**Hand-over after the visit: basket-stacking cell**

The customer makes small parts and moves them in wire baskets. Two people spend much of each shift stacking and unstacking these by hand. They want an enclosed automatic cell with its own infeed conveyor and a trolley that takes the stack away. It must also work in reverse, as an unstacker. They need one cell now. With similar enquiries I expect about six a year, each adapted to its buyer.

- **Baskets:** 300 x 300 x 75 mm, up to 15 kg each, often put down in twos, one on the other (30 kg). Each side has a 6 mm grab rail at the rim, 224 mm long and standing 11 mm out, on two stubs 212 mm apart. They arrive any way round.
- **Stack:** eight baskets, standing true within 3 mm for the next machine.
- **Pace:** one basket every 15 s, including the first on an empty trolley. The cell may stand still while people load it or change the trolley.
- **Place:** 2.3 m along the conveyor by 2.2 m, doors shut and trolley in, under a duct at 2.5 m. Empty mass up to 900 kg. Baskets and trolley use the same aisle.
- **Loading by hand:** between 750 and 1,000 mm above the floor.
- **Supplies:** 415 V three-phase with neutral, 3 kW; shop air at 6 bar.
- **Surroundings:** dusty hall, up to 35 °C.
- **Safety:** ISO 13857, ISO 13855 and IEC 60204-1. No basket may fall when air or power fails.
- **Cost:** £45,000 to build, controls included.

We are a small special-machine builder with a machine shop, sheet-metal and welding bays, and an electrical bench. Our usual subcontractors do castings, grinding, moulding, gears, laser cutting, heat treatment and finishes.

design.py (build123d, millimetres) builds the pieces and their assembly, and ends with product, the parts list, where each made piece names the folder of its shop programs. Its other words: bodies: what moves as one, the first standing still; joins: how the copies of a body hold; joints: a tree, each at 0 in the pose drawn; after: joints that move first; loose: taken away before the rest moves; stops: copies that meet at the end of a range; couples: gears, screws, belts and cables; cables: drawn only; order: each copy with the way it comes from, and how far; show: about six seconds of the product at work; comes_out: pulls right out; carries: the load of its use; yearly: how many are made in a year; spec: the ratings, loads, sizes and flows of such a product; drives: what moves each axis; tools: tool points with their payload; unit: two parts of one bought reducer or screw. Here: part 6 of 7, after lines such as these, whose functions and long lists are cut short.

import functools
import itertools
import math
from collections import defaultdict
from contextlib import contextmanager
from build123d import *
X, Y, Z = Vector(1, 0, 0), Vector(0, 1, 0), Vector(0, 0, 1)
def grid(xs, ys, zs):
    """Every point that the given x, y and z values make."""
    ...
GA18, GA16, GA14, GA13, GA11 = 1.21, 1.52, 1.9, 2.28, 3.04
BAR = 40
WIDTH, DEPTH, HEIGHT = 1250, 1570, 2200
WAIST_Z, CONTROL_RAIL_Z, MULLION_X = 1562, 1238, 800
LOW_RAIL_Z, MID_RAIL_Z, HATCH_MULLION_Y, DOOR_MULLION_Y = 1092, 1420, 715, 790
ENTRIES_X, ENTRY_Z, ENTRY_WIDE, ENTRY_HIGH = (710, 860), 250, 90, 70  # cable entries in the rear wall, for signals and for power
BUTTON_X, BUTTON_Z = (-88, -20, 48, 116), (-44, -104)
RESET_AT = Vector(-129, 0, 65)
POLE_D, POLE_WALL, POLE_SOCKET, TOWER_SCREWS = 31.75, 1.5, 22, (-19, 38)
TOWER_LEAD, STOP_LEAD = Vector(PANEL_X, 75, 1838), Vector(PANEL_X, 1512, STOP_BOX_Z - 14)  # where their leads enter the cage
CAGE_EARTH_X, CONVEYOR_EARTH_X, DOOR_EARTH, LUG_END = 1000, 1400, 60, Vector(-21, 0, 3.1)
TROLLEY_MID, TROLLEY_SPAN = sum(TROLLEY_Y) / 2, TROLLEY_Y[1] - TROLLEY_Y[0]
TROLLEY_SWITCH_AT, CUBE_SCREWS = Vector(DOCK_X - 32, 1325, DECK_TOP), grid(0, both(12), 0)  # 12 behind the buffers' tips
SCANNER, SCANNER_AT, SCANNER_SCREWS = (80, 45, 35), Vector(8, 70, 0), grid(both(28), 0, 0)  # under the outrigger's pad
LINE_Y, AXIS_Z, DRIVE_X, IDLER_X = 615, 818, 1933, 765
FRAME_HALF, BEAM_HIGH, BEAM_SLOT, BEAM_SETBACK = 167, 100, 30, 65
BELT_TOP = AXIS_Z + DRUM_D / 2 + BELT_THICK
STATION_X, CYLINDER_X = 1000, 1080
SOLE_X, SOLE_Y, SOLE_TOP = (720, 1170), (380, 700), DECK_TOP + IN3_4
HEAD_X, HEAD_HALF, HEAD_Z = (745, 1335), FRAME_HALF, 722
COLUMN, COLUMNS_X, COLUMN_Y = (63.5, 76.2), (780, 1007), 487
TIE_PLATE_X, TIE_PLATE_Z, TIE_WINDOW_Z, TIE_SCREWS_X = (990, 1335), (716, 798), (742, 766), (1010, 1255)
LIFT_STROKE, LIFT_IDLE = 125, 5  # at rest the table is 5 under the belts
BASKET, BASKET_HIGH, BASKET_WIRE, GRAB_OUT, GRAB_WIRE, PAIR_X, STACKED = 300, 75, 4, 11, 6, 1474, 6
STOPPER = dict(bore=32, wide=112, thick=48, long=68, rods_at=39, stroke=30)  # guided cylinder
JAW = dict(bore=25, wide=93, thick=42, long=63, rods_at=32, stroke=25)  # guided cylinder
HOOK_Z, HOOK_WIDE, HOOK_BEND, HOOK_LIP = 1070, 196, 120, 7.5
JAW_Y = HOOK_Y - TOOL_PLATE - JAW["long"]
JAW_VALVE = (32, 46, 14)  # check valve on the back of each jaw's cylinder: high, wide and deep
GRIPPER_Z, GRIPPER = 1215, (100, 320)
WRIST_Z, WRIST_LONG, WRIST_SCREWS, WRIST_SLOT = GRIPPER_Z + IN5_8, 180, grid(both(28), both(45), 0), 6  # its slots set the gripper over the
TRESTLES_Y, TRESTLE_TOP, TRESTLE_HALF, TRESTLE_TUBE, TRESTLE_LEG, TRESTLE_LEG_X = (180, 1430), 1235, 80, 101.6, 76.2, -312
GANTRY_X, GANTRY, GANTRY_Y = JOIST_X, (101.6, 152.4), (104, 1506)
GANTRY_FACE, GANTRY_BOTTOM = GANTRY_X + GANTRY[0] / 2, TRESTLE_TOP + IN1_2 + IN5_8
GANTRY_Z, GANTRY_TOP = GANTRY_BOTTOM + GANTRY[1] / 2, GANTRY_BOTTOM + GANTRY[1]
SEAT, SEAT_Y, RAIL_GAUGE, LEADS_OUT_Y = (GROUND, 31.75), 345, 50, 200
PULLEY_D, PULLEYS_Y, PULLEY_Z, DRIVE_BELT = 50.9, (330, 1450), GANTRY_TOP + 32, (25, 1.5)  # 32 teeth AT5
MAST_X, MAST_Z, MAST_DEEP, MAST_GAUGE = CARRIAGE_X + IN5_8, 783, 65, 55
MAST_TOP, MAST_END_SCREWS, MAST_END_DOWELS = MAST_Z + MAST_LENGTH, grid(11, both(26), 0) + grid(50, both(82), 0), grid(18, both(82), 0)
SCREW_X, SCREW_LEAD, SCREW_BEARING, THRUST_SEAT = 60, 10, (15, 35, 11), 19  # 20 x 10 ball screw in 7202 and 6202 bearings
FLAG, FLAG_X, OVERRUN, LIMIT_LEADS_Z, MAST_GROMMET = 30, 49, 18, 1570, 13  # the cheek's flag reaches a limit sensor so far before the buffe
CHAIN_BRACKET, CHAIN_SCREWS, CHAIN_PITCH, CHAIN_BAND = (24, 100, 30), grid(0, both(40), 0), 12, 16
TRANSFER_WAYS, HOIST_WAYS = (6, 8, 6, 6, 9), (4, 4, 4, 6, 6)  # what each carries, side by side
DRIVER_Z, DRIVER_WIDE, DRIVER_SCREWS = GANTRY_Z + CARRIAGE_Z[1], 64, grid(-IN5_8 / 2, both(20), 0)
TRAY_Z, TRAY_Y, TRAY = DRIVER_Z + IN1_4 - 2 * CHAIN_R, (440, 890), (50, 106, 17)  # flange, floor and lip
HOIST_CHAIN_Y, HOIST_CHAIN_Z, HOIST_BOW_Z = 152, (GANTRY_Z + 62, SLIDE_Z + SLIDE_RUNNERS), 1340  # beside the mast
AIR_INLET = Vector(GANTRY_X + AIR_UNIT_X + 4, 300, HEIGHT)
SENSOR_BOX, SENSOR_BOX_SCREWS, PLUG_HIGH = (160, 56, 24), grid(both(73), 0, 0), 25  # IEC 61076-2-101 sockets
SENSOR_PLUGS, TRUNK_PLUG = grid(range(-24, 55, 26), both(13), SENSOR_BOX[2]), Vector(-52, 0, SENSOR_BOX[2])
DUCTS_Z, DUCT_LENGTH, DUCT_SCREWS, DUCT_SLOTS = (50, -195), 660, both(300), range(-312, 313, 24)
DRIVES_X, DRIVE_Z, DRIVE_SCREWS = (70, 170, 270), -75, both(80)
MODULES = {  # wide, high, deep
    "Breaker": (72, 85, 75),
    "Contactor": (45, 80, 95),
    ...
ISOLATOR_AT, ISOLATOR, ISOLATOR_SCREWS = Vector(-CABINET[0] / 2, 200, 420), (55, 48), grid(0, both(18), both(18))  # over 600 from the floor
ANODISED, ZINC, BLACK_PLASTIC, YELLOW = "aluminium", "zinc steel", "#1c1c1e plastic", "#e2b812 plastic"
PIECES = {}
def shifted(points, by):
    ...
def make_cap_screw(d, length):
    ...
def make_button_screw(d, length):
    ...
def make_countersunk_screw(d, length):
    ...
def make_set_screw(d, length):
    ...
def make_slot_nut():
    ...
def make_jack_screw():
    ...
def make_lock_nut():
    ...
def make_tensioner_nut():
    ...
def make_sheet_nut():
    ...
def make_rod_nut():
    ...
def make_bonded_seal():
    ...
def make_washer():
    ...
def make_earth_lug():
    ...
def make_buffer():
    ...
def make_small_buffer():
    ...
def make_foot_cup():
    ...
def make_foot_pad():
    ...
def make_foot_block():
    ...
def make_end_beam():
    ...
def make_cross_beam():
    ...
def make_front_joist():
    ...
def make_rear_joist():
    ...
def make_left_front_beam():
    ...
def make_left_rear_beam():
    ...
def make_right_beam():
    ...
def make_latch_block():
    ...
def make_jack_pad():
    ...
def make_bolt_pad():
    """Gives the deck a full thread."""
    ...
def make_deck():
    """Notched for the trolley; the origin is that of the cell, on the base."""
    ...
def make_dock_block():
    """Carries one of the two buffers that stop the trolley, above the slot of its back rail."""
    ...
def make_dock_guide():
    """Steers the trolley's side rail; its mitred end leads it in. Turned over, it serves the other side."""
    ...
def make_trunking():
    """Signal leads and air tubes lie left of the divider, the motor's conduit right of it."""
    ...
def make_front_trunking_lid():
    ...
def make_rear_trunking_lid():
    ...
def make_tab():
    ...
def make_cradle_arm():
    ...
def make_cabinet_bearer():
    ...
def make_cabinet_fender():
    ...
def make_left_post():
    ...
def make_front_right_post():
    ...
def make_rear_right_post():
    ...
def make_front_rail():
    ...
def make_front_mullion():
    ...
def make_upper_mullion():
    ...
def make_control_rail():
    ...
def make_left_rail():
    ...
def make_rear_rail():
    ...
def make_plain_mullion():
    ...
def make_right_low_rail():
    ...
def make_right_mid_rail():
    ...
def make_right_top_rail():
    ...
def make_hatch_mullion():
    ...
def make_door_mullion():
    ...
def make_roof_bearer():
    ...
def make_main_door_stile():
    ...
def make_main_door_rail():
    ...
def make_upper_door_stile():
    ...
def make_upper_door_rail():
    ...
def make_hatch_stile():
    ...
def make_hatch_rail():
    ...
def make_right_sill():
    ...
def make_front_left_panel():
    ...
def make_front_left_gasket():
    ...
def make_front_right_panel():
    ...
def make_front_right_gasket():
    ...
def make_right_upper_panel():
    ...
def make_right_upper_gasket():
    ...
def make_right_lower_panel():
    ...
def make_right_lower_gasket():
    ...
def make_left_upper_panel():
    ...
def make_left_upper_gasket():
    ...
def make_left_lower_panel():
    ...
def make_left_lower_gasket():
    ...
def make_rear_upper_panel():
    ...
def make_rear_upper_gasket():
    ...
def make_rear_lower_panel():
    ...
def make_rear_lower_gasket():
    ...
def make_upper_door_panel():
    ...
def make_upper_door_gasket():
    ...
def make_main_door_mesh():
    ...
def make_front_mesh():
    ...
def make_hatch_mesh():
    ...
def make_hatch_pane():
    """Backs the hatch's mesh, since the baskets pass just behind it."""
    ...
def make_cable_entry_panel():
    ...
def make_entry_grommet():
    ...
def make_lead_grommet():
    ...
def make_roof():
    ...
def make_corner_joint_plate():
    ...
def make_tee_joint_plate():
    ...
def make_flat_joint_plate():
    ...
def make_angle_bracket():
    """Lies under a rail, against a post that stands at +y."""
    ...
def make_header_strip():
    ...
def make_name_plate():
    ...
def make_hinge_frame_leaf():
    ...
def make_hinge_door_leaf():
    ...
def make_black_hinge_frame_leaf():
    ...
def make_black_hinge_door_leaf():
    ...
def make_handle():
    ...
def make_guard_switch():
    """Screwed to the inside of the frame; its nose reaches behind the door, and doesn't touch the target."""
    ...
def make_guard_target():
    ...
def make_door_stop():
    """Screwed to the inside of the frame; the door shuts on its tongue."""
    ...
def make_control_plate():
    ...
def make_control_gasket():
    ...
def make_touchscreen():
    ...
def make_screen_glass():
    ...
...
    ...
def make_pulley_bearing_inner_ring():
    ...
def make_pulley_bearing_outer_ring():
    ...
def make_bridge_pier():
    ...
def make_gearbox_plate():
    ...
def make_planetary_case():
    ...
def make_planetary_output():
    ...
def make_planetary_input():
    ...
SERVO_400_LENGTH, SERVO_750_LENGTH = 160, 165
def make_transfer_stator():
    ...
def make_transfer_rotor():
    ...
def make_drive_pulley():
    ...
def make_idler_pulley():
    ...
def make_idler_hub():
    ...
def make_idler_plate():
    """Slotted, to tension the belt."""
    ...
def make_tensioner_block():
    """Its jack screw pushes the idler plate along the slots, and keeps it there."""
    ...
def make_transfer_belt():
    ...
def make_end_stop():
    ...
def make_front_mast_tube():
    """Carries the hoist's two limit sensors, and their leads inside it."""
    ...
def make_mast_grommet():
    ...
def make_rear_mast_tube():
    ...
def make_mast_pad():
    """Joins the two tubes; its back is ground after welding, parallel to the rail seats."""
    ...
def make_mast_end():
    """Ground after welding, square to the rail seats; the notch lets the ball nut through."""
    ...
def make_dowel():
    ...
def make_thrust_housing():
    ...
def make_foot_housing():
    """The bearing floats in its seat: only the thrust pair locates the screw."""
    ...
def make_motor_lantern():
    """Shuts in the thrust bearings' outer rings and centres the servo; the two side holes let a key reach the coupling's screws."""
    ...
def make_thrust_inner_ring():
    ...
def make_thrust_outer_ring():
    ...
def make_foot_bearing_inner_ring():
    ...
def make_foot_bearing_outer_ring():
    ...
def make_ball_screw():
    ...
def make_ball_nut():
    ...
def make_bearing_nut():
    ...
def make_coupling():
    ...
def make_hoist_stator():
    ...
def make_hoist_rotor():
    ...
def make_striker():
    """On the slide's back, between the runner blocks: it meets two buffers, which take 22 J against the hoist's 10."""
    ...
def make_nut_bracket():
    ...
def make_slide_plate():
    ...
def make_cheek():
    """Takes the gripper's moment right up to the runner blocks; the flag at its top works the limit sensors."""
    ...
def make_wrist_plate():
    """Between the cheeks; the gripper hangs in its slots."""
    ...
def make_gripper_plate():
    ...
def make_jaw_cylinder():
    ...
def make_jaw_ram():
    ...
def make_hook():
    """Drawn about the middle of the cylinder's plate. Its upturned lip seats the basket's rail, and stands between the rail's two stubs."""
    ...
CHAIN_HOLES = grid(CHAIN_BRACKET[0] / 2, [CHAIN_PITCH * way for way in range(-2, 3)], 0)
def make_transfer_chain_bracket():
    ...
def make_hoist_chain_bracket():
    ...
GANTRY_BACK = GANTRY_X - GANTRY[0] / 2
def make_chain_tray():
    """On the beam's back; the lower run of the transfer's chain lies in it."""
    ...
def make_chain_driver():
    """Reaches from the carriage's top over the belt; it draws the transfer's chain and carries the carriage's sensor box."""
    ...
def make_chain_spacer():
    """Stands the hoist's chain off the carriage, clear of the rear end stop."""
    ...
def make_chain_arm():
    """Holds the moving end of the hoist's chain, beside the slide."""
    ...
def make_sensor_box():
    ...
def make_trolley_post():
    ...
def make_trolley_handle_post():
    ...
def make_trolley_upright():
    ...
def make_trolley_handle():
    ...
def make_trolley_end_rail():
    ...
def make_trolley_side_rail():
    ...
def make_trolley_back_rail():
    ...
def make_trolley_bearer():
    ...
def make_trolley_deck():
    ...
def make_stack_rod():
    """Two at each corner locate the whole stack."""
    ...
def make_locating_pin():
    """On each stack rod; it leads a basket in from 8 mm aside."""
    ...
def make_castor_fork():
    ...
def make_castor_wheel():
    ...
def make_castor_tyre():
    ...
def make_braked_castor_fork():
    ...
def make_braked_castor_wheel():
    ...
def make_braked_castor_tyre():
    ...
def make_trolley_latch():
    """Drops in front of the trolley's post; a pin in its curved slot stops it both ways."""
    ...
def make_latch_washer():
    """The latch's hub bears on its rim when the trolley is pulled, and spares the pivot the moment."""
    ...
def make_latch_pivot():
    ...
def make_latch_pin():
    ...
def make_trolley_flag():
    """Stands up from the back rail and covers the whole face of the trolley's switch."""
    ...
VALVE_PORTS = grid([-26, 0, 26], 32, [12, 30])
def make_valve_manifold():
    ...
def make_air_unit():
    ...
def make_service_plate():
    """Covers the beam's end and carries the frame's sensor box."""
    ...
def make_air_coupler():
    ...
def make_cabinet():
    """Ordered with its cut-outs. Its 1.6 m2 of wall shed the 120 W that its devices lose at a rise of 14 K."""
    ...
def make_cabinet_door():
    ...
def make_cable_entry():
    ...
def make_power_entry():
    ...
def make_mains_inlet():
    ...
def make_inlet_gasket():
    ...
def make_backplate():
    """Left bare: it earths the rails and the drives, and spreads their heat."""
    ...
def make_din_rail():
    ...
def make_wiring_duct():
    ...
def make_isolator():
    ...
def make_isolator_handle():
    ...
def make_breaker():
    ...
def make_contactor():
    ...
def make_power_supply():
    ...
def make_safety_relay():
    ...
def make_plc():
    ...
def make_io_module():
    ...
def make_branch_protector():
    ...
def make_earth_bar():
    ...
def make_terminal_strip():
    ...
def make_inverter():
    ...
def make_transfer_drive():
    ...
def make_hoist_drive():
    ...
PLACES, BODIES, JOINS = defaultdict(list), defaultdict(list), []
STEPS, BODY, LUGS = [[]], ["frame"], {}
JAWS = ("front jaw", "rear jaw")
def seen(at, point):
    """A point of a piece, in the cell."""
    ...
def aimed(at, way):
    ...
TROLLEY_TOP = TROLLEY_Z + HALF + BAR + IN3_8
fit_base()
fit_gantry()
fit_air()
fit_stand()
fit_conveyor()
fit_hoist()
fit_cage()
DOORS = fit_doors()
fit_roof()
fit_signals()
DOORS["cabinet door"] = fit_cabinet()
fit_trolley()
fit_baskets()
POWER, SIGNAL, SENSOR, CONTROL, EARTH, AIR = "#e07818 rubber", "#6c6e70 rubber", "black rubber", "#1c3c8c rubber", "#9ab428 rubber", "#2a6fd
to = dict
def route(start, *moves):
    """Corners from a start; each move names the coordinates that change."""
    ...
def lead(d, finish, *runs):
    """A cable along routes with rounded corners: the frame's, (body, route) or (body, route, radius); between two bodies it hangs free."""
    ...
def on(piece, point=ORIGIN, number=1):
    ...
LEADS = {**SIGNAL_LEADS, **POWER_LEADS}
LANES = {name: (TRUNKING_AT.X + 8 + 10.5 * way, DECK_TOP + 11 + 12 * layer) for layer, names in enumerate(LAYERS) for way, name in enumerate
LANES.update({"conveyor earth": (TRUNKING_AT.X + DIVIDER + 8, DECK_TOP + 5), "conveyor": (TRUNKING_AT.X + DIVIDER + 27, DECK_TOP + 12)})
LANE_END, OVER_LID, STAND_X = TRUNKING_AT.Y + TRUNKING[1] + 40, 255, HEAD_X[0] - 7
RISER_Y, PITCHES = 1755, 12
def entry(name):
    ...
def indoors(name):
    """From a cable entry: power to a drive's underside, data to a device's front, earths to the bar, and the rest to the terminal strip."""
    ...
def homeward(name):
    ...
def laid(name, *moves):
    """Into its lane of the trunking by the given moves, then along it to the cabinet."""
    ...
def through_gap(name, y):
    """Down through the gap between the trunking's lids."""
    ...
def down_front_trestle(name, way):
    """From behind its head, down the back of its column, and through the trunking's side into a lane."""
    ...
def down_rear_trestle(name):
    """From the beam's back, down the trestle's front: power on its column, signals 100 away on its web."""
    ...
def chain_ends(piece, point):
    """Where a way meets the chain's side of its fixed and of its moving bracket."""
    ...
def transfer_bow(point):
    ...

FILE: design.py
def hoist_bow(point):
    fixed, driven = chain_ends("Hoist chain bracket", point)
    radius = (driven.X - fixed.X) / 2
    return ("slide", route((fixed.X, fixed.Y, HOIST_BOW_Z), to(z=HOIST_BOW_Z - radius), to(x=driven.X), to(z=driven.Z)), radius)


def wire_chains():
    for point in shifted(CHAIN_SCREWS, X * CHAIN_BRACKET[0] / 2):
        driven, fixed = chain_ends("Transfer chain bracket", point)[1], chain_ends("Hoist chain bracket", point)[0]
        lead(CHAIN_BAND, BLACK_PLASTIC, transfer_bow(point), ("carriage", [driven - Y * 10, driven]))
        lead(CHAIN_BAND, BLACK_PLASTIC, ("carriage", [fixed, fixed - Z * 10]), hoist_bow(point))


def plug(body, number=None):
    """The top of a plug on the carriage's or the frame's sensor box; without a number, of the trunk's."""
    return on("Sensor box", (TRUNK_PLUG if number is None else SENSOR_PLUGS[number]) + Z * PLUG_HIGH, 1 if body == "carriage" else 2)


def wire_drives():
    lead(LEADS["conveyor"], SENSOR, route(on("Motor gland", Y * 9), to(y=215), to(z=590), to(x=1622, y=345, z=475), to(x=1472, z=390), to(x=1339, y=360, z=314),
                                          to(x=1190, y=385, z=200), to(x=1095, y=425, z=305), to(x=1078, y=455, z=390), to(y=546, z=435), *through_gap("conveyor", 546)))
    behind = GANTRY_BACK - 6
    for name, finish, back, z in (("transfer power", POWER, 59, GANTRY_BOTTOM + 12), ("transfer encoder", SIGNAL, 19, GANTRY_TOP - 12)):
        lead(LEADS[name], finish, route(on("Transfer stator", Vector(-44, 0, SERVO_400_LENGTH - back)), to(x=GANTRY_BACK - 70 + back / 2), to(z=GANTRY_TOP + 140),
                                        to(x=behind, z=GANTRY_TOP + 50), to(z=z), *down_rear_trestle(name)))
    up_mast = lambda side, end: [to(y=LINE_Y + 60), to(z=1590), to(x=MAST_X - 12, y=LINE_Y + side * MAST_GAUGE, z=1690), to(z=MAST_TOP), to(x=end.X - 45, y=end.Y, z=end.Z - 70), to(z=end.Z), to(x=end.X)]
    power, encoder = (on("Hoist stator", Vector(-54, 0, SERVO_750_LENGTH - back)) for back in (59, 19))
    top = plug("carriage")
    trunk = [to(y=LINE_Y + 50), to(z=top.Z + 45), to(x=top.X, y=top.Y), to(z=top.Z)]
    for name, way, finish, z, moves in (("hoist encoder", 0, SIGNAL, GANTRY_TOP - 22, up_mast(-1, encoder)), ("carriage sensors", 1, SIGNAL, GANTRY_TOP - 33, trunk),
                                        ("hoist power", 4, POWER, GANTRY_BOTTOM + 24, up_mast(1, power))):
        fixed, driven = chain_ends("Transfer chain bracket", CHAIN_HOLES[way])
        home = route(fixed, to(y=TRAY_Y[1] + 40), to(x=behind, y=TRAY_Y[1] + 160, z=z), *down_rear_trestle(name))
        lead(LEADS[name], finish, home[::-1], transfer_bow(CHAIN_HOLES[way]), ("carriage", route(driven, *moves)))


def wire_gripper():
    """Two air tubes through both chains, and three sensor leads through the hoist's; the rear jaw's air hangs on tees, which are left off"""
    level, valve = GRIPPER_Z - JAW["thick"] / 2 + 6, JAW_Y - JAW_VALVE[2]
    into_jaw = lambda x, side, back=JAW_Y: [to(z=GRIPPER_Z + 75), to(x=STATION_X - WRIST_LONG / 2 - 12), to(z=level), to(x=STATION_X + x), to(y=LINE_Y + side * back)]
    into_eye = [to(z=GRIPPER_Z + 75), to(x=STATION_X), to(z=on("Photo eye", Z * 55, 4).Z)]
    ends = ((-52, into_jaw(-42, -1)), (0, into_eye), (52, into_jaw(-42, 1)), (-40, into_jaw(-16, -1, valve)), (-28, into_jaw(16, -1, valve)))
    for way, (d, (offset, end)) in enumerate(zip(HOIST_WAYS, ends)):
        fixed, driven = chain_ends("Hoist chain bracket", CHAIN_HOLES[way])
        over = [to(z=DRIVER_Z + 80 + PITCHES * way), to(y=fixed.Y), to(x=fixed.X), to(z=fixed.Z)]
        if way < 3:
            before = [("carriage", route(plug("carriage", 7 - 2 * way), *over))]
        else:
            (tray, driver), port = chain_ends("Transfer chain bracket", CHAIN_HOLES[way - 1]), on("Valve manifold", VALVE_PORTS[way - 3] + Y * 10)
            under_tray = route(port, to(y=TRAY_Y[0] - 120), to(x=tray.X, y=TRAY_Y[0], z=TRAY_Z - 36), to(y=TRAY_Y[1] + 35), to(z=tray.Z), to(y=tray.Y))
            before = [under_tray, transfer_bow(CHAIN_HOLES[way - 1]), ("carriage", route(driver, to(y=LINE_Y + 80 + PITCHES * (4 - way)), *over))]
            lead(d, AIR, ("slide", route((STATION_X + 32 * way - 112, LINE_Y - valve, level - 14), to(y=LINE_Y + valve))))
        lead(d, AIR if way > 2 else SENSOR, *before, hoist_bow(CHAIN_HOLES[way]), ("slide", route(driven, to(z=driven.Z + 46 + 7 * way), to(y=LINE_Y + offset), *end)))


def wire_air():
    outlet, inlet = on("Air unit", Vector(42, 0, 168)), on("Valve manifold", Vector(-54, 0, 20))
    lead(8, AIR, route(AIR_INLET + Z * (GA18 - 20), to(z=outlet.Z), to(y=TRESTLES_Y[0] + 50)))
    lead(8, AIR, route(outlet, to(x=(outlet.X + inlet.X) / 2), to(z=inlet.Z), to(x=inlet.X)))
    stopper = on("Stopper cylinder", X * -STOPPER["thick"] / 2)
    for number, side in enumerate(("up", "down")):
        aside_by, port = PITCHES * number, on("Lift cylinder", LIFT_PORTS[number] + X * 14)
        lead(6, AIR, route(on("Valve manifold", VALVE_PORTS[2 + number] + Y * 10), to(y=290 + aside_by), *down_front_trestle(f"stopper {side}", 2 + number),
                           to(y=590 + aside_by), to(z=OVER_LID), to(x=STAND_X, y=COLUMN_Y + 16 + aside_by), to(z=HEAD_Z - 80), to(y=LINE_Y - 15 + aside_by, z=stopper.Z + 15 + 30 * number), to(x=stopper.X)))
        lead(8, AIR, route(on("Valve manifold", VALVE_PORTS[4 + number] + Y * 10), to(y=290 + aside_by), *down_front_trestle(f"lift {side}", number),
                           to(y=SOLE_Y[1] - 26 + aside_by), to(z=OVER_LID + 10), to(x=SOLE_X[0]), to(x=SOLE_X[0] + 110, z=SOLE_TOP + 5), to(x=port.X + 35), to(z=port.Z), to(y=port.Y), to(x=port.X)))
    for name, start, moves in (("valves", on("Valve manifold", Vector(0, -52, 53)), [to(y=85)]), ("air unit", on("Air unit", Vector(-30, 0, 168)), [to(x=BAR + 16), to(y=72)])):
        x, z = LANES[name]
        lead(LEADS[name], SIGNAL, route(start, *moves, *laid(name, to(z=z), to(x=x))))


def wire_sensors():
    for number, (y, side) in enumerate(zip(LIMITS_Y, (1, -1))):
        start = plug("frame", 7 - number)
        lead(4, SENSOR, route(start, to(y=start.Y + 20), to(x=GANTRY_X + 4 * side, y=LEADS_OUT_Y), to(z=GANTRY_Z), to(y=y), to(x=GANTRY_FACE)))
        start, end = on("Cube sensor", number=3 + number), plug("carriage", 6 - 2 * number)
        lead(4, SENSOR, ("carriage", route(start, to(y=LINE_Y - MAST_GAUGE + 2.5 * side), to(z=LIMIT_LEADS_Z), to(x=MAST_X - 20), to(x=end.X, y=end.Y), to(z=end.Z)), 12))
    lift, stopper = on("Lift cylinder", Vector(-43.5, 0, 120)), on("Stopper cylinder", Vector(-STOPPER["thick"] / 2, 15, 30))
    to_lift = [to(y=SOLE_Y[1] - 40), to(z=OVER_LID), to(x=SOLE_X[0]), to(x=SOLE_X[0] + 110, z=SOLE_TOP + 3), to(x=lift.X - 16), to(y=lift.Y), to(z=lift.Z), to(x=lift.X)]
    to_stopper = [to(y=620), to(z=OVER_LID + 15), to(x=STAND_X, y=COLUMN_Y + 5), to(z=HEAD_Z - 60), to(y=stopper.Y, z=stopper.Z), to(x=stopper.X)]
    for number, (name, moves) in enumerate((("lift switches", to_lift), ("stopper switches", to_stopper))):
        lead(4, SENSOR, route(plug("frame", number), to(y=200), to(x=GANTRY_BACK - 30 + 8 * number, y=275), *down_front_trestle(name, 4 + number), *moves))
    lead(LEADS["sensors"], SIGNAL, route(plug("frame"), to(y=200), to(x=GANTRY_BACK - 50, y=280), *laid("sensors", *down_front_trestle("sensors", 6))))
    for number, name in enumerate(("station eye", "tier eye")):
        tail = on("Photo eye", Z * 55, number + 1)
        lead(LEADS[name], SENSOR, route(tail, to(y=tail.Y - 25), to(x=STAND_X, y=LINE_Y - FRAME_HALF - 8 - 8 * number, z=HEAD_Z - 30), to(z=OVER_LID - 15 - 8 * number), *through_gap(name, 535)))
    tail = on("Photo eye", Z * 55, 3)
    lead(LEADS["entry eye"], SENSOR, route(tail, to(y=tail.Y + 25), to(y=LINE_Y + FRAME_HALF + 18, z=HEAD_Z + 8), to(x=STAND_X), to(y=COLUMN_Y - 8), to(z=OVER_LID + 30), *through_gap("entry eye", 555)))
    lead(LEADS["scanner"], SENSOR, route(on("Scanner", Vector(-SCANNER[0] / 2, 12, -12)), to(x=SOLE_X[0] + 20), *through_gap("scanner", on("Scanner").Y + 12)))
    lead(LEADS["trolley"], SENSOR, route(TROLLEY_SWITCH_AT + Vector(0, 20, 20), *laid("trolley")))


def wire_controls():
    backs = [on("Control plate", point + Y * 46) for point in [RESET_AT] + grid(BUTTON_X, 0, BUTTON_Z[0])[::-1] + grid(BUTTON_X, 0, BUTTON_Z[1])]
    for a, b in zip(backs, backs[1:] + backs[:1]):
        lead(3, SIGNAL, route(a + Z * -5, to(y=a.Y + 18), to(x=b.X, z=b.Z + 5), to(y=b.Y)))
    tower = on("Tower base", Z * POLE_SOCKET)
    starts = {
        "main door": (on("Guard switch", Vector(0, 14, -26)), []),
        "screen": (on("Touchscreen", Y * 34), [to(y=78), to(x=MULLION_X - 10)]),
        "ethernet": (on("Touchscreen", Vector(0, 34, -20)), [to(y=87), to(x=MULLION_X)]),
        "buttons": (backs[-1], [to(y=98), to(x=MULLION_X + 12)]),
        "tower": (tower + Vector(3, 3, 0), [to(z=TOWER_LEAD.Z), to(y=TOWER_LEAD.Y), to(x=WIDTH - 2 * BAR)]),
        "hatch": (on("Guard switch", Y * 10, 3) + Y * 26, [to(y=110)]),
    }
    for name, (start, moves) in starts.items():
        x, z = LANES[name]
        lead(LEADS[name], SIGNAL, route(start, *moves, *laid(name, to(z=z), to(x=x))))
    buzzer = on("Buzzer", Vector(6, -10, 13))
    lead(4, "#b4b6b8 rubber", route(tower - Vector(4, 4, 0), to(z=TOWER_LEAD.Z), to(x=WIDTH - 8, y=buzzer.Y, z=1846), to(x=buzzer.X + 8, z=1790), to(x=buzzer.X, z=1755), to(z=buzzer.Z)))
    rear = (("upper door", on("Guard switch", Y * 10, 2) - Z * 26, [to(z=MID_RAIL_Z), to(y=STOP_LEAD.Y - 10)]), ("rear stop", Vector(WIDTH, STOP_LEAD.Y, STOP_LEAD.Z), [to(x=WIDTH - BAR - 22)]))
    for number, (name, start, moves) in enumerate(rear):  # over the power entry
        lead(LEADS[name], SIGNAL, route(start, *moves, to(z=ENTRY_Z + 130 + PITCHES * number), to(x=entry(name).X + 40), to(x=entry(name).X, z=entry(name).Z), *indoors(name)))


def wire_earths():
    """The inlet, base, cage, conveyor, cabinet and its door each have a lead of their own to the bar; a slack strap crosses the hinges of each guard door."""
    ends, bar_front = {name: seen(at, LUG_END) for name, at in LUGS.items()}, on("Earth bar", Y * MODULES["Earth bar"][2])
    to_bar = lambda way: [to(x=bar_front.X - 72 + 12 * way, z=bar_front.Z), to(y=bar_front.Y)]
    lead(5, EARTH, route(on("Mains inlet", Vector(25, -14, 0)), to(x=bar_front.X - 120), *to_bar(0)))
    lead(4, EARTH, route(ends["base"], to(x=ends["base"].X - 30), *homeward("base earth")))
    lead(4, EARTH, route(ends["cage"], to(x=ends["cage"].X - 40), *homeward("cage earth")))
    lead(4, EARTH, route(ends["conveyor"], to(x=TIE_PLATE_X[1] + 28), to(x=TIE_PLATE_X[1] + 5, y=LINE_Y + FRAME_HALF + 18, z=HEAD_Z + 16), to(x=STAND_X), to(y=COLUMN_Y - 16),
                         to(z=OVER_LID + 40), *through_gap("conveyor earth", 530)))
    lead(4, EARTH, route(ends["cabinet"], to(x=ends["cabinet"].X + 30), *to_bar(1)))
    door = ends["cabinet door"]
    lead(4, EARTH, ("cabinet door", route(door, to(z=door.Z - 60))), route((door.X + 20, door.Y - 70, door.Z - 60), *to_bar(2)))
    for name in ("main door", "upper door", "hatch"):
        door, frame = ends[name], ends[f"over the {name}"]
        lead(4, EARTH, (name, route(door, to(z=door.Z - 60))), [frame + aimed(LUGS[name], Z) * 25 - Z * 104, frame])


DRIVE_NAMES = ("Inverter-1", "Transfer drive-1", "Hoist drive-1")
MAINS_LINKS = [  # the cores between two devices are drawn as one lead
    ("Breaker-1", "Contactor-2"), ("Contactor-2", "Contactor-1"), ("Contactor-1", "Inverter-1"), ("Contactor-1", "Breaker-2"),
    ("Breaker-2", "Transfer drive-1"), ("Breaker-2", "Hoist drive-1"), ("Breaker-3", "Power supply-1"),
]
CONTROL_LINKS = [
    *itertools.product(("Safety relay-1", "Plc-1"), DRIVE_NAMES), ("Power supply-1", "Branch protector-1"),
    *[("Branch protector-1", load) for load in ("Safety relay-1", "Plc-1", "Terminal strip-1", *DRIVE_NAMES[1:])], ("Plc-1", "Io module-1"), ("Io module-1", "Terminal strip-1"),
    *[("Safety relay-1", other) for other in ("Terminal strip-1", "Contactor-1", "Contactor-2", "Io module-1")],
]
DUCT_LINKS = (  # the upper duct and the lower
    [(SENSOR, pair) for pair in MAINS_LINKS] + [(CONTROL, pair) for pair in CONTROL_LINKS] + [(EARTH, ("Terminal strip-1", "Power supply-1"))],
    [(EARTH, ("Earth bar-1", other)) for other in (*DRIVE_NAMES, "Terminal strip-1")],
)


def wire_cabinet():
    isolator, ducts = on("Isolator", X * (GA16 + ISOLATOR[0] / 2)), [on("Wiring duct", number=number) for number in (1, 2)]
    lead(12, SENSOR, route(on("Mains inlet", X * 25), to(x=isolator.X + 50), to(z=isolator.Z - 160), to(x=isolator.X, y=isolator.Y, z=isolator.Z - 70), to(z=isolator.Z - ISOLATOR[1] / 2)))

    def terminal(duct, name, other, y):
        """On the side that faces the duct, in line with one of its slots."""
        piece, number = name.rsplit("-", 1)
        at, (wide, high, _) = on(piece, number=int(number)), MODULES.get(piece, (50, 2 * DRIVE_SCREWS[1] - 20, 0))
        ways = [duct.X + x for x in DUCT_SLOTS if abs(duct.X + x - at.X) < wide / 2 - 18 * (piece == "Earth bar")]
        return Vector(max(ways, key=lambda x: abs(x - other)), y, at.Z + math.copysign(high / 2, duct.Z - at.Z))

    for breaker, z in (("Breaker-1", -6), ("Breaker-3", 6)):
        end = terminal(ducts[0], breaker, isolator.X, ducts[0].Y + 24)
        lead(6, SENSOR, route(isolator + Vector(0, -ISOLATOR[1] / 2, z), to(y=end.Y, z=ducts[0].Z + z), to(x=end.X), to(z=end.Z)))
    for duct, links, abreast in zip(ducts, DUCT_LINKS, (5, 2)):
        for number, (finish, pair) in enumerate(links):
            y, places = duct.Y + 14 + 5 * (number % abreast), [on(piece, number=int(n)).X for piece, n in (name.rsplit("-", 1) for name in pair)]
            a, b = (terminal(duct, name, other, y) for name, other in zip(pair, places[::-1]))
            lead(4, finish, route(a, to(z=duct.Z + 5 * (number // abreast - 2.5)), to(x=b.X), to(z=b.Z)))


wire_chains()
wire_drives()
wire_gripper()
wire_air()
wire_sensors()
wire_controls()
wire_earths()
wire_cabinet()

if __name__ == "__main__":
    assembly = Compound(children=[
        *[at * make_slot_nut() for at in PLACES["Slot nut"]],  # Slot nut
        *[at * make_jack_screw() for at in PLACES["Jack screw"]],  # Jack screw
        *[at * make_lock_nut() for at in PLACES["Lock nut"]],  # Lock nut
        PLACES["Tensioner nut"][0] * make_tensioner_nut(),  # Tensioner nut-1
        *[at * make_sheet_nut() for at in PLACES["Sheet nut"]],  # Sheet nut
        *[at * make_rod_nut() for at in PLACES["Rod nut"]],  # Rod nut
        *[at * make_bonded_seal() for at in PLACES["Bonded seal"]],  # Bonded seal
        *[at * make_washer() for at in PLACES["Washer"]],  # Washer
        *[at * make_earth_lug() for at in PLACES["Earth lug"]],  # Earth lug
        *[at * make_buffer() for at in PLACES["Buffer"]],  # Buffer
        *[at * make_small_buffer() for at in PLACES["Small buffer"]],  # Small buffer
        *[at * make_foot_cup() for at in PLACES["Foot cup"]],  # Foot cup
        *[at * make_foot_pad() for at in PLACES["Foot pad"]],  # Foot pad
        *[at * make_foot_block() for at in PLACES["Foot block"]],  # Foot block
        *[at * make_end_beam() for at in PLACES["End beam"]],  # End beam
        PLACES["Cross beam"][0] * make_cross_beam(),  # Cross beam-1
        PLACES["Front joist"][0] * make_front_joist(),  # Front joist-1
        *[at * make_rear_joist() for at in PLACES["Rear joist"]],  # Rear joist
        PLACES["Left front beam"][0] * make_left_front_beam(),  # Left front beam-1
        PLACES["Left rear beam"][0] * make_left_rear_beam(),  # Left rear beam-1
        PLACES["Right beam"][0] * make_right_beam(),  # Right beam-1
        PLACES["Latch block"][0] * make_latch_block(),  # Latch block-1
        PLACES["Jack pad"][0] * make_jack_pad(),  # Jack pad-1
        *[at * make_bolt_pad() for at in PLACES["Bolt pad"]],  # Bolt pad
        PLACES["Deck"][0] * make_deck(),  # Deck-1
        *[at * make_dock_block() for at in PLACES["Dock block"]],  # Dock block
        *[at * make_dock_guide() for at in PLACES["Dock guide"]],  # Dock guide
        PLACES["Trunking"][0] * make_trunking(),  # Trunking-1
        PLACES["Front trunking lid"][0] * make_front_trunking_lid(),  # Front trunking lid-1
        PLACES["Rear trunking lid"][0] * make_rear_trunking_lid(),  # Rear trunking lid-1
        *[at * make_tab() for at in PLACES["Tab"]],  # Tab
        *[at * make_cradle_arm() for at in PLACES["Cradle arm"]],  # Cradle arm
        *[at * make_cabinet_bearer() for at in PLACES["Cabinet bearer"]],  # Cabinet bearer
        PLACES["Cabinet fender"][0] * make_cabinet_fender(),  # Cabinet fender-1
        *[at * make_left_post() for at in PLACES["Left post"]],  # Left post
        PLACES["Front right post"][0] * make_front_right_post(),  # Front right post-1
        PLACES["Rear right post"][0] * make_rear_right_post(),  # Rear right post-1
        *[at * make_front_rail() for at in PLACES["Front rail"]],  # Front rail
        PLACES["Front mullion"][0] * make_front_mullion(),  # Front mullion-1
        PLACES["Upper mullion"][0] * make_upper_mullion(),  # Upper mullion-1
        PLACES["Control rail"][0] * make_control_rail(),  # Control rail-1
        *[at * make_left_rail() for at in PLACES["Left rail"]],  # Left rail
        *[at * make_rear_rail() for at in PLACES["Rear rail"]],  # Rear rail
        *[at * make_plain_mullion() for at in PLACES["Plain mullion"]],  # Plain mullion
        PLACES["Right low rail"][0] * make_right_low_rail(),  # Right low rail-1
        PLACES["Right mid rail"][0] * make_right_mid_rail(),  # Right mid rail-1
        PLACES["Right top rail"][0] * make_right_top_rail(),  # Right top rail-1
        PLACES["Hatch mullion"][0] * make_hatch_mullion(),  # Hatch mullion-1
        PLACES["Door mullion"][0] * make_door_mullion(),  # Door mullion-1

        PLACES["Roof bearer"][0] * make_roof_bearer(),  # Roof bearer-1
        *[at * make_main_door_stile() for at in PLACES["Main door stile"]],  # Main door stile
        *[at * make_main_door_rail() for at in PLACES["Main door rail"]],  # Main door rail
        *[at * make_upper_door_stile() for at in PLACES["Upper door stile"]],  # Upper door stile
        *[at * make_upper_door_rail() for at in PLACES["Upper door rail"]],  # Upper door rail
        *[at * make_hatch_stile() for at in PLACES["Hatch stile"]],  # Hatch stile
        *[at * make_hatch_rail() for at in PLACES["Hatch rail"]],  # Hatch rail
        PLACES["Right sill"][0] * make_right_sill(),  # Right sill-1
        PLACES["Front left panel"][0] * make_front_left_panel(),  # Front left panel-1
        PLACES["Front left gasket"][0] * make_front_left_gasket(),  # Front left gasket-1
        PLACES["Front right panel"][0] * make_front_right_panel(),  # Front right panel-1
        PLACES["Front right gasket"][0] * make_front_right_gasket(),  # Front right gasket-1
        PLACES["Right upper panel"][0] * make_right_upper_panel(),  # Right upper panel-1
        PLACES["Right upper gasket"][0] * make_right_upper_gasket(),  # Right upper gasket-1
        PLACES["Right lower panel"][0] * make_right_lower_panel(),  # Right lower panel-1
        PLACES["Right lower gasket"][0] * make_right_lower_gasket(),  # Right lower gasket-1
        PLACES["Left upper panel"][0] * make_left_upper_panel(),  # Left upper panel-1
        PLACES["Left upper gasket"][0] * make_left_upper_gasket(),  # Left upper gasket-1
        *[at * make_left_lower_panel() for at in PLACES["Left lower panel"]],  # Left lower panel
        *[at * make_left_lower_gasket() for at in PLACES["Left lower gasket"]],  # Left lower gasket
        PLACES["Rear upper panel"][0] * make_rear_upper_panel(),  # Rear upper panel-1
        PLACES["Rear upper gasket"][0] * make_rear_upper_gasket(),  # Rear upper gasket-1
        PLACES["Rear lower panel"][0] * make_rear_lower_panel(),  # Rear lower panel-1
        *[at * make_rear_lower_gasket() for at in PLACES["Rear lower gasket"]],  # Rear lower gasket
        PLACES["Upper door panel"][0] * make_upper_door_panel(),  # Upper door panel-1
        PLACES["Upper door gasket"][0] * make_upper_door_gasket(),  # Upper door gasket-1
        *[at * make_main_door_mesh() for at in PLACES["Main door mesh"]],  # Main door mesh
        PLACES["Front mesh"][0] * make_front_mesh(),  # Front mesh-1
        PLACES["Hatch mesh"][0] * make_hatch_mesh(),  # Hatch mesh-1
        PLACES["Hatch pane"][0] * make_hatch_pane(),  # Hatch pane-1
        PLACES["Cable entry panel"][0] * make_cable_entry_panel(),  # Cable entry panel-1
        *[at * make_entry_grommet() for at in PLACES["Entry grommet"]],  # Entry grommet
        *[at * make_lead_grommet() for at in PLACES["Lead grommet"]],  # Lead grommet
        PLACES["Roof"][0] * make_roof(),  # Roof-1
        *[at * make_corner_joint_plate() for at in PLACES["Corner joint plate"]],  # Corner joint plate
        PLACES["Tee joint plate"][0] * make_tee_joint_plate(),  # Tee joint plate-1
        *[at * make_flat_joint_plate() for at in PLACES["Flat joint plate"]],  # Flat joint plate
        PLACES["Angle bracket"][0] * make_angle_bracket(),  # Angle bracket-1
        PLACES["Header strip"][0] * make_header_strip(),  # Header strip-1
        PLACES["Name plate"][0] * make_name_plate(),  # Name plate-1
        *[at * make_hinge_frame_leaf() for at in PLACES["Hinge frame leaf"]],  # Hinge frame leaf
        *[at * make_hinge_door_leaf() for at in PLACES["Hinge door leaf"]],  # Hinge door leaf
        *[at * make_black_hinge_frame_leaf() for at in PLACES["Black hinge frame leaf"]],  # Black hinge frame leaf
        *[at * make_black_hinge_door_leaf() for at in PLACES["Black hinge door leaf"]],  # Black hinge door leaf
        *[at * make_handle() for at in PLACES["Handle"]],  # Handle
        *[at * make_guard_switch() for at in PLACES["Guard switch"]],  # Guard switch
        *[at * make_guard_target() for at in PLACES["Guard target"]],  # Guard target
        *[at * make_door_stop() for at in PLACES["Door stop"]],  # Door stop
        PLACES["Control plate"][0] * make_control_plate(),  # Control plate-1
        PLACES["Control gasket"][0] * make_control_gasket(),  # Control gasket-1
        PLACES["Touchscreen"][0] * make_touchscreen(),  # Touchscreen-1
        PLACES["Screen glass"][0] * make_screen_glass(),  # Screen glass-1
        *[at * make_ring_nut() for at in PLACES["Ring nut"]],  # Ring nut
        *[at * make_green_button() for at in PLACES["Green button"]],  # Green button
        PLACES["Red button"][0] * make_red_button(),  # Red button-1
        PLACES["Violet lamp"][0] * make_violet_lamp(),  # Violet lamp-1
        PLACES["Amber lamp"][0] * make_amber_lamp(),  # Amber lamp-1
        PLACES["Reset button"][0] * make_reset_button(),  # Reset button-1
        *[at * make_selector() for at in PLACES["Selector"]],  # Selector
        *[at * make_legend_plate() for at in PLACES["Legend plate"]],  # Legend plate
        PLACES["Stop collar"][0] * make_stop_collar(),  # Stop collar-1
        PLACES["Stop mushroom"][0] * make_stop_mushroom(),  # Stop mushroom-1
        PLACES["Stop box"][0] * make_stop_box(),  # Stop box-1
        PLACES["Stop box lid"][0] * make_stop_box_lid(),  # Stop box lid-1
        PLACES["Stop box mushroom"][0] * make_stop_box_mushroom(),  # Stop box mushroom-1
        PLACES["Tower base"][0] * make_tower_base(),  # Tower base-1
        PLACES["Tower lens"][0] * make_tower_lens(),  # Tower lens-1
        PLACES["Tower pole"][0] * make_tower_pole(),  # Tower pole-1
        PLACES["Tower bracket"][0] * make_tower_bracket(),  # Tower bracket-1
        PLACES["Display bracket"][0] * make_display_bracket(),  # Display bracket-1
        PLACES["Notice pocket"][0] * make_notice_pocket(),  # Notice pocket-1
        PLACES["Buzzer"][0] * make_buzzer(),  # Buzzer-1
        PLACES["Display spine"][0] * make_display_spine(),  # Display spine-1
        PLACES["Green sleeve"][0] * make_green_sleeve(),  # Green sleeve-1
        PLACES["Yellow sleeve"][0] * make_yellow_sleeve(),  # Yellow sleeve-1
        PLACES["Violet sleeve"][0] * make_violet_sleeve(),  # Violet sleeve-1
        PLACES["Sleeve pocket"][0] * make_sleeve_pocket(),  # Sleeve pocket-1
        PLACES["Sole plate"][0] * make_sole_plate(),  # Sole plate-1
        *[at * make_stand_column() for at in PLACES["Stand column"]],  # Stand column
        *[at * make_stand_rib() for at in PLACES["Stand rib"]],  # Stand rib
        PLACES["Head plate"][0] * make_head_plate(),  # Head plate-1
        *[at * make_tie_plate() for at in PLACES["Tie plate"]],  # Tie plate
        PLACES["Outrigger"][0] * make_outrigger(),  # Outrigger-1
        PLACES["Outrigger cap"][0] * make_outrigger_cap(),  # Outrigger cap-1
        PLACES["Outrigger pad"][0] * make_outrigger_pad(),  # Outrigger pad-1
        PLACES["Scanner"][0] * make_scanner(),  # Scanner-1
        PLACES["Support post"][0] * make_support_post(),  # Support post-1
        PLACES["Post head"][0] * make_post_head(),  # Post head-1
        *[at * make_support_gusset() for at in PLACES["Support gusset"]],  # Support gusset
        PLACES["Brace top rail"][0] * make_brace_top_rail(),  # Brace top rail-1
        PLACES["Brace post"][0] * make_brace_post(),  # Brace post-1
        PLACES["Brace bottom rail"][0] * make_brace_bottom_rail(),  # Brace bottom rail-1
        *[at * make_brace_gusset() for at in PLACES["Brace gusset"]],  # Brace gusset
        PLACES["Pedestal"][0] * make_pedestal(),  # Pedestal-1
        PLACES["Pedestal cap"][0] * make_pedestal_cap(),  # Pedestal cap-1
        PLACES["Cylinder flange"][0] * make_cylinder_flange(),  # Cylinder flange-1
        PLACES["Lift cylinder"][0] * make_lift_cylinder(),  # Lift cylinder-1
        PLACES["Lift piston"][0] * make_lift_piston(),  # Lift piston-1
        PLACES["Floating joint"][0] * make_floating_joint(),  # Floating joint-1
        PLACES["Push rod"][0] * make_push_rod(),  # Push rod-1
        *[at * make_guide_rod() for at in PLACES["Guide rod"]],  # Guide rod
        *[at * make_guide_bush() for at in PLACES["Guide bush"]],  # Guide bush
        PLACES["Lift table"][0] * make_lift_table(),  # Lift table-1
        PLACES["Stopper cylinder"][0] * make_stopper_cylinder(),  # Stopper cylinder-1
        PLACES["Stopper ram"][0] * make_stopper_ram(),  # Stopper ram-1
        PLACES["Stopper block"][0] * make_stopper_block(),  # Stopper block-1
        PLACES["Stopper pad"][0] * make_stopper_pad(),  # Stopper pad-1
        *[at * make_conveyor_beam() for at in PLACES["Conveyor beam"]],  # Conveyor beam
        *[at * make_conveyor_tie() for at in PLACES["Conveyor tie"]],  # Conveyor tie
        *[at * make_bed_strip() for at in PLACES["Bed strip"]],  # Bed strip
        *[at * make_bearing_plate() for at in PLACES["Bearing plate"]],  # Bearing plate
        *[at * make_drum_bearing_inner_ring() for at in PLACES["Drum bearing inner ring"]],  # Drum bearing inner ring
        *[at * make_drum_bearing_outer_ring() for at in PLACES["Drum bearing outer ring"]],  # Drum bearing outer ring
        PLACES["Drive shaft"][0] * make_drive_shaft(),  # Drive shaft-1
        PLACES["Idler shaft"][0] * make_idler_shaft(),  # Idler shaft-1
        *[at * make_drum_key() for at in PLACES["Drum key"]],  # Drum key
        PLACES["Gear key"][0] * make_gear_key(),  # Gear key-1
        *[at * make_drum() for at in PLACES["Drum"]],  # Drum
        *[at * make_conveyor_belt() for at in PLACES["Conveyor belt"]],  # Conveyor belt
        *[at * make_take_up_block() for at in PLACES["Take up block"]],  # Take up block
        PLACES["Front wall"][0] * make_front_wall(),  # Front wall-1
        PLACES["Rear wall"][0] * make_rear_wall(),  # Rear wall-1
        PLACES["Wall clip"][0] * make_wall_clip(),  # Wall clip-1
        *[at * make_guide_strip() for at in PLACES["Guide strip"]],  # Guide strip
        PLACES["Cover plate"][0] * make_cover_plate(),  # Cover plate-1
        PLACES["Front guard"][0] * make_front_guard(),  # Front guard-1
        PLACES["Rear guard"][0] * make_rear_guard(),  # Rear guard-1
        PLACES["Nip guard"][0] * make_nip_guard(),  # Nip guard-1
        PLACES["End wall"][0] * make_end_wall(),  # End wall-1
        PLACES["End lip"][0] * make_end_lip(),  # End lip-1
        PLACES["Nose cover"][0] * make_nose_cover(),  # Nose cover-1
        PLACES["Packer"][0] * make_packer(),  # Packer-1
        PLACES["Mounting plate"][0] * make_mounting_plate(),  # Mounting plate-1
        PLACES["Gearmotor"][0] * make_gearmotor(),  # Gearmotor-1
        PLACES["Gearmotor output"][0] * make_gearmotor_output(),  # Gearmotor output-1
        PLACES["Rating plate"][0] * make_rating_plate(),  # Rating plate-1
        PLACES["Motor gland"][0] * make_motor_gland(),  # Motor gland-1
        PLACES["Torque arm"][0] * make_torque_arm(),  # Torque arm-1
        PLACES["Torque bush"][0] * make_torque_bush(),  # Torque bush-1
        PLACES["Torque pin"][0] * make_torque_pin(),  # Torque pin-1
        PLACES["Shaft washer"][0] * make_shaft_washer(),  # Shaft washer-1
        *[at * make_photo_eye() for at in PLACES["Photo eye"]],  # Photo eye
        *[at * make_thin_nut() for at in PLACES["Thin nut"]],  # Thin nut
        *[at * make_cube_sensor() for at in PLACES["Cube sensor"]],  # Cube sensor
        PLACES["Trolley switch"][0] * make_trolley_switch(),  # Trolley switch-1
        *[at * make_basket() for at in PLACES["Basket"]],  # Basket
        *[at * make_trestle_foot() for at in PLACES["Trestle foot"]],  # Trestle foot
        *[at * make_trestle_column() for at in PLACES["Trestle column"]],  # Trestle column
        *[at * make_trestle_leg() for at in PLACES["Trestle leg"]],  # Trestle leg
        *[at * make_trestle_web() for at in PLACES["Trestle web"]],  # Trestle web
        *[at * make_trestle_head() for at in PLACES["Trestle head"]],  # Trestle head
        PLACES["Gantry beam"][0] * make_gantry_beam(),  # Gantry beam-1
        *[at * make_gantry_foot() for at in PLACES["Gantry foot"]],  # Gantry foot
        *[at * make_rail_seat() for at in PLACES["Rail seat"]],  # Rail seat
        *[at * make_rail() for at in PLACES["Rail"]],  # Rail
        *[at * make_runner_block() for at in PLACES["Runner block"]],  # Runner block
        PLACES["Carriage plate"][0] * make_carriage_plate(),  # Carriage plate-1
        PLACES["Belt anchor"][0] * make_belt_anchor(),  # Belt anchor-1
        PLACES["Belt clamp"][0] * make_belt_clamp(),  # Belt clamp-1
        PLACES["Pulley plate"][0] * make_pulley_plate(),  # Pulley plate-1
        PLACES["Pulley bearing inner ring"][0] * make_pulley_bearing_inner_ring(),  # Pulley bearing inner ring-1
        PLACES["Pulley bearing outer ring"][0] * make_pulley_bearing_outer_ring(),  # Pulley bearing outer ring-1
        *[at * make_bridge_pier() for at in PLACES["Bridge pier"]],  # Bridge pier
        PLACES["Gearbox plate"][0] * make_gearbox_plate(),  # Gearbox plate-1
        PLACES["Planetary case"][0] * make_planetary_case(),  # Planetary case-1
        PLACES["Planetary output"][0] * make_planetary_output(),  # Planetary output-1
        PLACES["Planetary input"][0] * make_planetary_input(),  # Planetary input-1
        PLACES["Transfer stator"][0] * make_transfer_stator(),  # Transfer stator-1
        PLACES["Transfer rotor"][0] * make_transfer_rotor(),  # Transfer rotor-1
        PLACES["Drive pulley"][0] * make_drive_pulley(),  # Drive pulley-1
        PLACES["Idler pulley"][0] * make_idler_pulley(),  # Idler pulley-1
        PLACES["Idler hub"][0] * make_idler_hub(),  # Idler hub-1
        PLACES["Idler plate"][0] * make_idler_plate(),  # Idler plate-1
        PLACES["Tensioner block"][0] * make_tensioner_block(),  # Tensioner block-1
        PLACES["Transfer belt"][0] * make_transfer_belt(),  # Transfer belt-1
        *[at * make_end_stop() for at in PLACES["End stop"]],  # End stop
        PLACES["Front mast tube"][0] * make_front_mast_tube(),  # Front mast tube-1
        PLACES["Mast grommet"][0] * make_mast_grommet(),  # Mast grommet-1
        PLACES["Rear mast tube"][0] * make_rear_mast_tube(),  # Rear mast tube-1
        PLACES["Mast pad"][0] * make_mast_pad(),  # Mast pad-1
        *[at * make_mast_end() for at in PLACES["Mast end"]],  # Mast end
        *[at * make_dowel() for at in PLACES["Dowel"]],  # Dowel
        PLACES["Thrust housing"][0] * make_thrust_housing(),  # Thrust housing-1
        PLACES["Foot housing"][0] * make_foot_housing(),  # Foot housing-1
        PLACES["Motor lantern"][0] * make_motor_lantern(),  # Motor lantern-1
        *[at * make_thrust_inner_ring() for at in PLACES["Thrust inner ring"]],  # Thrust inner ring
        *[at * make_thrust_outer_ring() for at in PLACES["Thrust outer ring"]],  # Thrust outer ring
        PLACES["Foot bearing inner ring"][0] * make_foot_bearing_inner_ring(),  # Foot bearing inner ring-1
        PLACES["Foot bearing outer ring"][0] * make_foot_bearing_outer_ring(),  # Foot bearing outer ring-1
        PLACES["Ball screw"][0] * make_ball_screw(),  # Ball screw-1
        PLACES["Ball nut"][0] * make_ball_nut(),  # Ball nut-1
        PLACES["Bearing nut"][0] * make_bearing_nut(),  # Bearing nut-1
        PLACES["Coupling"][0] * make_coupling(),  # Coupling-1
        PLACES["Hoist stator"][0] * make_hoist_stator(),  # Hoist stator-1
        PLACES["Hoist rotor"][0] * make_hoist_rotor(),  # Hoist rotor-1
        *[at * make_striker() for at in PLACES["Striker"]],  # Striker
        PLACES["Nut bracket"][0] * make_nut_bracket(),  # Nut bracket-1
        PLACES["Slide plate"][0] * make_slide_plate(),  # Slide plate-1
        *[at * make_cheek() for at in PLACES["Cheek"]],  # Cheek
        PLACES["Wrist plate"][0] * make_wrist_plate(),  # Wrist plate-1
        PLACES["Gripper plate"][0] * make_gripper_plate(),  # Gripper plate-1
        *[at * make_jaw_cylinder() for at in PLACES["Jaw cylinder"]],  # Jaw cylinder
        *[at * make_jaw_ram() for at in PLACES["Jaw ram"]],  # Jaw ram
        *[at * make_hook() for at in PLACES["Hook"]],  # Hook
        *[at * make_transfer_chain_bracket() for at in PLACES["Transfer chain bracket"]],  # Transfer chain bracket
        *[at * make_hoist_chain_bracket() for at in PLACES["Hoist chain bracket"]],  # Hoist chain bracket
        PLACES["Chain tray"][0] * make_chain_tray(),  # Chain tray-1
        PLACES["Chain driver"][0] * make_chain_driver(),  # Chain driver-1
        PLACES["Chain spacer"][0] * make_chain_spacer(),  # Chain spacer-1
        PLACES["Chain arm"][0] * make_chain_arm(),  # Chain arm-1
        *[at * make_sensor_box() for at in PLACES["Sensor box"]],  # Sensor box
        PLACES["Trolley post"][0] * make_trolley_post(),  # Trolley post-1
        PLACES["Trolley handle post"][0] * make_trolley_handle_post(),  # Trolley handle post-1
        PLACES["Trolley upright"][0] * make_trolley_upright(),  # Trolley upright-1
        PLACES["Trolley handle"][0] * make_trolley_handle(),  # Trolley handle-1
        *[at * make_trolley_end_rail() for at in PLACES["Trolley end rail"]],  # Trolley end rail
        *[at * make_trolley_side_rail() for at in PLACES["Trolley side rail"]],  # Trolley side rail
        PLACES["Trolley back rail"][0] * make_trolley_back_rail(),  # Trolley back rail-1
        *[at * make_trolley_bearer() for at in PLACES["Trolley bearer"]],  # Trolley bearer
        PLACES["Trolley deck"][0] * make_trolley_deck(),  # Trolley deck-1
        *[at * make_stack_rod() for at in PLACES["Stack rod"]],  # Stack rod
        *[at * make_locating_pin() for at in PLACES["Locating pin"]],  # Locating pin
        *[at * make_castor_fork() for at in PLACES["Castor fork"]],  # Castor fork
        *[at * make_castor_wheel() for at in PLACES["Castor wheel"]],  # Castor wheel
        *[at * make_castor_tyre() for at in PLACES["Castor tyre"]],  # Castor tyre
        *[at * make_braked_castor_fork() for at in PLACES["Braked castor fork"]],  # Braked castor fork
        *[at * make_braked_castor_wheel() for at in PLACES["Braked castor wheel"]],  # Braked castor wheel
        *[at * make_braked_castor_tyre() for at in PLACES["Braked castor tyre"]],  # Braked castor tyre
        PLACES["Trolley latch"][0] * make_trolley_latch(),  # Trolley latch-1
        PLACES["Latch washer"][0] * make_latch_washer(),  # Latch washer-1
        PLACES["Latch pivot"][0] * make_latch_pivot(),  # Latch pivot-1
        PLACES["Latch pin"][0] * make_latch_pin(),  # Latch pin-1
        PLACES["Trolley flag"][0] * make_trolley_flag(),  # Trolley flag-1
        PLACES["Valve manifold"][0] * make_valve_manifold(),  # Valve manifold-1
        PLACES["Air unit"][0] * make_air_unit(),  # Air unit-1
        PLACES["Service plate"][0] * make_service_plate(),  # Service plate-1
        PLACES["Air coupler"][0] * make_air_coupler(),  # Air coupler-1
        PLACES["Cabinet"][0] * make_cabinet(),  # Cabinet-1
        PLACES["Cabinet door"][0] * make_cabinet_door(),  # Cabinet door-1
        PLACES["Cable entry"][0] * make_cable_entry(),  # Cable entry-1
        PLACES["Power entry"][0] * make_power_entry(),  # Power entry-1
        PLACES["Mains inlet"][0] * make_mains_inlet(),  # Mains inlet-1
        PLACES["Inlet gasket"][0] * make_inlet_gasket(),  # Inlet gasket-1
        PLACES["Backplate"][0] * make_backplate(),  # Backplate-1
        *[at * make_din_rail() for at in PLACES["Din rail"]],  # Din rail
        *[at * make_wiring_duct() for at in PLACES["Wiring duct"]],  # Wiring duct
        PLACES["Isolator"][0] * make_isolator(),  # Isolator-1
        PLACES["Isolator handle"][0] * make_isolator_handle(),  # Isolator handle-1
        *[at * make_breaker() for at in PLACES["Breaker"]],  # Breaker
        *[at * make_contactor() for at in PLACES["Contactor"]],  # Contactor
        PLACES["Power supply"][0] * make_power_supply(),  # Power supply-1
        PLACES["Safety relay"][0] * make_safety_relay(),  # Safety relay-1
        PLACES["Plc"][0] * make_plc(),  # Plc-1
        PLACES["Io module"][0] * make_io_module(),  # Io module-1
        PLACES["Branch protector"][0] * make_branch_protector(),  # Branch protector-1
        PLACES["Earth bar"][0] * make_earth_bar(),  # Earth bar-1
        PLACES["Terminal strip"][0] * make_terminal_strip(),  # Terminal strip-1
        PLACES["Inverter"][0] * make_inverter(),  # Inverter-1
        PLACES["Transfer drive"][0] * make_transfer_drive(),  # Transfer drive-1
        PLACES["Hoist drive"][0] * make_hoist_drive(),  # Hoist drive-1
        *[at * make_button_screw(4, 6) for at in PLACES["Button screw M4x6"]],  # Button screw M4x6
        *[at * make_button_screw(4, 8) for at in PLACES["Button screw M4x8"]],  # Button screw M4x8
        *[at * make_button_screw(4, 10) for at in PLACES["Button screw M4x10"]],  # Button screw M4x10
        *[at * make_button_screw(4, 12) for at in PLACES["Button screw M4x12"]],  # Button screw M4x12
        *[at * make_button_screw(4, 16) for at in PLACES["Button screw M4x16"]],  # Button screw M4x16
        PLACES["Button screw M4x25"][0] * make_button_screw(4, 25),  # Button screw M4x25-1
        *[at * make_button_screw(5, 16) for at in PLACES["Button screw M5x16"]],  # Button screw M5x16
        *[at * make_button_screw(5, 20) for at in PLACES["Button screw M5x20"]],  # Button screw M5x20
        *[at * make_button_screw(6, 8) for at in PLACES["Button screw M6x8"]],  # Button screw M6x8
        *[at * make_button_screw(6, 10) for at in PLACES["Button screw M6x10"]],  # Button screw M6x10
        *[at * make_button_screw(6, 12) for at in PLACES["Button screw M6x12"]],  # Button screw M6x12
        *[at * make_button_screw(6, 16) for at in PLACES["Button screw M6x16"]],  # Button screw M6x16
        *[at * make_button_screw(6, 20) for at in PLACES["Button screw M6x20"]],  # Button screw M6x20
        *[at * make_button_screw(6, 35) for at in PLACES["Button screw M6x35"]],  # Button screw M6x35
        *[at * make_button_screw(8, 25) for at in PLACES["Button screw M8x25"]],  # Button screw M8x25
        *[at * make_cap_screw(3, 8) for at in PLACES["Cap screw M3x8"]],  # Cap screw M3x8
        PLACES["Cap screw M4x12"][0] * make_cap_screw(4, 12),  # Cap screw M4x12-1
        *[at * make_cap_screw(4, 30) for at in PLACES["Cap screw M4x30"]],  # Cap screw M4x30
        *[at * make_cap_screw(5, 16) for at in PLACES["Cap screw M5x16"]],  # Cap screw M5x16
        *[at * make_cap_screw(5, 20) for at in PLACES["Cap screw M5x20"]],  # Cap screw M5x20
        *[at * make_cap_screw(5, 30) for at in PLACES["Cap screw M5x30"]],  # Cap screw M5x30
        *[at * make_cap_screw(5, 55) for at in PLACES["Cap screw M5x55"]],  # Cap screw M5x55
        *[at * make_cap_screw(6, 16) for at in PLACES["Cap screw M6x16"]],  # Cap screw M6x16
        *[at * make_cap_screw(6, 20) for at in PLACES["Cap screw M6x20"]],  # Cap screw M6x20
        *[at * make_cap_screw(6, 25) for at in PLACES["Cap screw M6x25"]],  # Cap screw M6x25
        *[at * make_cap_screw(6, 30) for at in PLACES["Cap screw M6x30"]],  # Cap screw M6x30
        *[at * make_cap_screw(6, 35) for at in PLACES["Cap screw M6x35"]],  # Cap screw M6x35
        *[at * make_cap_screw(6, 45) for at in PLACES["Cap screw M6x45"]],  # Cap screw M6x45
        *[at * make_cap_screw(6, 60) for at in PLACES["Cap screw M6x60"]],  # Cap screw M6x60
        *[at * make_cap_screw(6, 70) for at in PLACES["Cap screw M6x70"]],  # Cap screw M6x70
        *[at * make_cap_screw(6, 100) for at in PLACES["Cap screw M6x100"]],  # Cap screw M6x100
        *[at * make_cap_screw(8, 20) for at in PLACES["Cap screw M8x20"]],  # Cap screw M8x20
        *[at * make_cap_screw(8, 25) for at in PLACES["Cap screw M8x25"]],  # Cap screw M8x25
        *[at * make_cap_screw(8, 30) for at in PLACES["Cap screw M8x30"]],  # Cap screw M8x30
        PLACES["Cap screw M8x50"][0] * make_cap_screw(8, 50),  # Cap screw M8x50-1
        *[at * make_cap_screw(10, 20) for at in PLACES["Cap screw M10x20"]],  # Cap screw M10x20
        *[at * make_cap_screw(10, 30) for at in PLACES["Cap screw M10x30"]],  # Cap screw M10x30
        *[at * make_cap_screw(12, 25) for at in PLACES["Cap screw M12x25"]],  # Cap screw M12x25
        *[at * make_cap_screw(12, 35) for at in PLACES["Cap screw M12x35"]],  # Cap screw M12x35
        *[at * make_cap_screw(12, 40) for at in PLACES["Cap screw M12x40"]],  # Cap screw M12x40
        *[at * make_countersunk_screw(3, 16) for at in PLACES["Countersunk screw M3x16"]],  # Countersunk screw M3x16
        *[at * make_countersunk_screw(6, 16) for at in PLACES["Countersunk screw M6x16"]],  # Countersunk screw M6x16
        *[at * make_countersunk_screw(6, 20) for at in PLACES["Countersunk screw M6x20"]],  # Countersunk screw M6x20
        *[at * make_countersunk_screw(6, 25) for at in PLACES["Countersunk screw M6x25"]],  # Countersunk screw M6x25
        PLACES["Set screw M5x12"][0] * make_set_screw(5, 12),  # Set screw M5x12-1
        PLACES["Set screw M6x8"][0] * make_set_screw(6, 8),  # Set screw M6x8-1
        PLACES["Set screw M6x12"][0] * make_set_screw(6, 12),  # Set screw M6x12-1
        PLACES["Set screw M6x40"][0] * make_set_screw(6, 40),  # Set screw M6x40-1
    ])

SCREW_POINT, PULLEY_POINTS = (MAST_X + SCREW_X, LINE_Y, MAST_TOP), [(GANTRY_X, y, PULLEY_Z) for y in PULLEYS_Y]
OVER_TROLLEY, STACK_TOP = TROLLEY_MID - LINE_Y, TROLLEY_TOP + STACKED * BASKET_HIGH - BELT_TOP
HOOKED, LIFTED = HOOK_Z + GRAB_WIRE - BASKET_HIGH - BELT_TOP, LIFT_STROKE - LIFT_IDLE  # the basket's rise on the hooks and on the lift
UNDER_RAIL = 8  # the hooks open and shut so far under the basket's rails
OPEN, SHUT = (dict.fromkeys(JAWS, out) for out in (JAW["stroke"], 0))
ADVANCE = PAIR_X - STATION_X

product = {
    "name": "Enclosed basket-handling cell",
    "yearly": 6,

    "pieces": PIECES,
    "bodies": BODIES,
    "joins": JOINS,
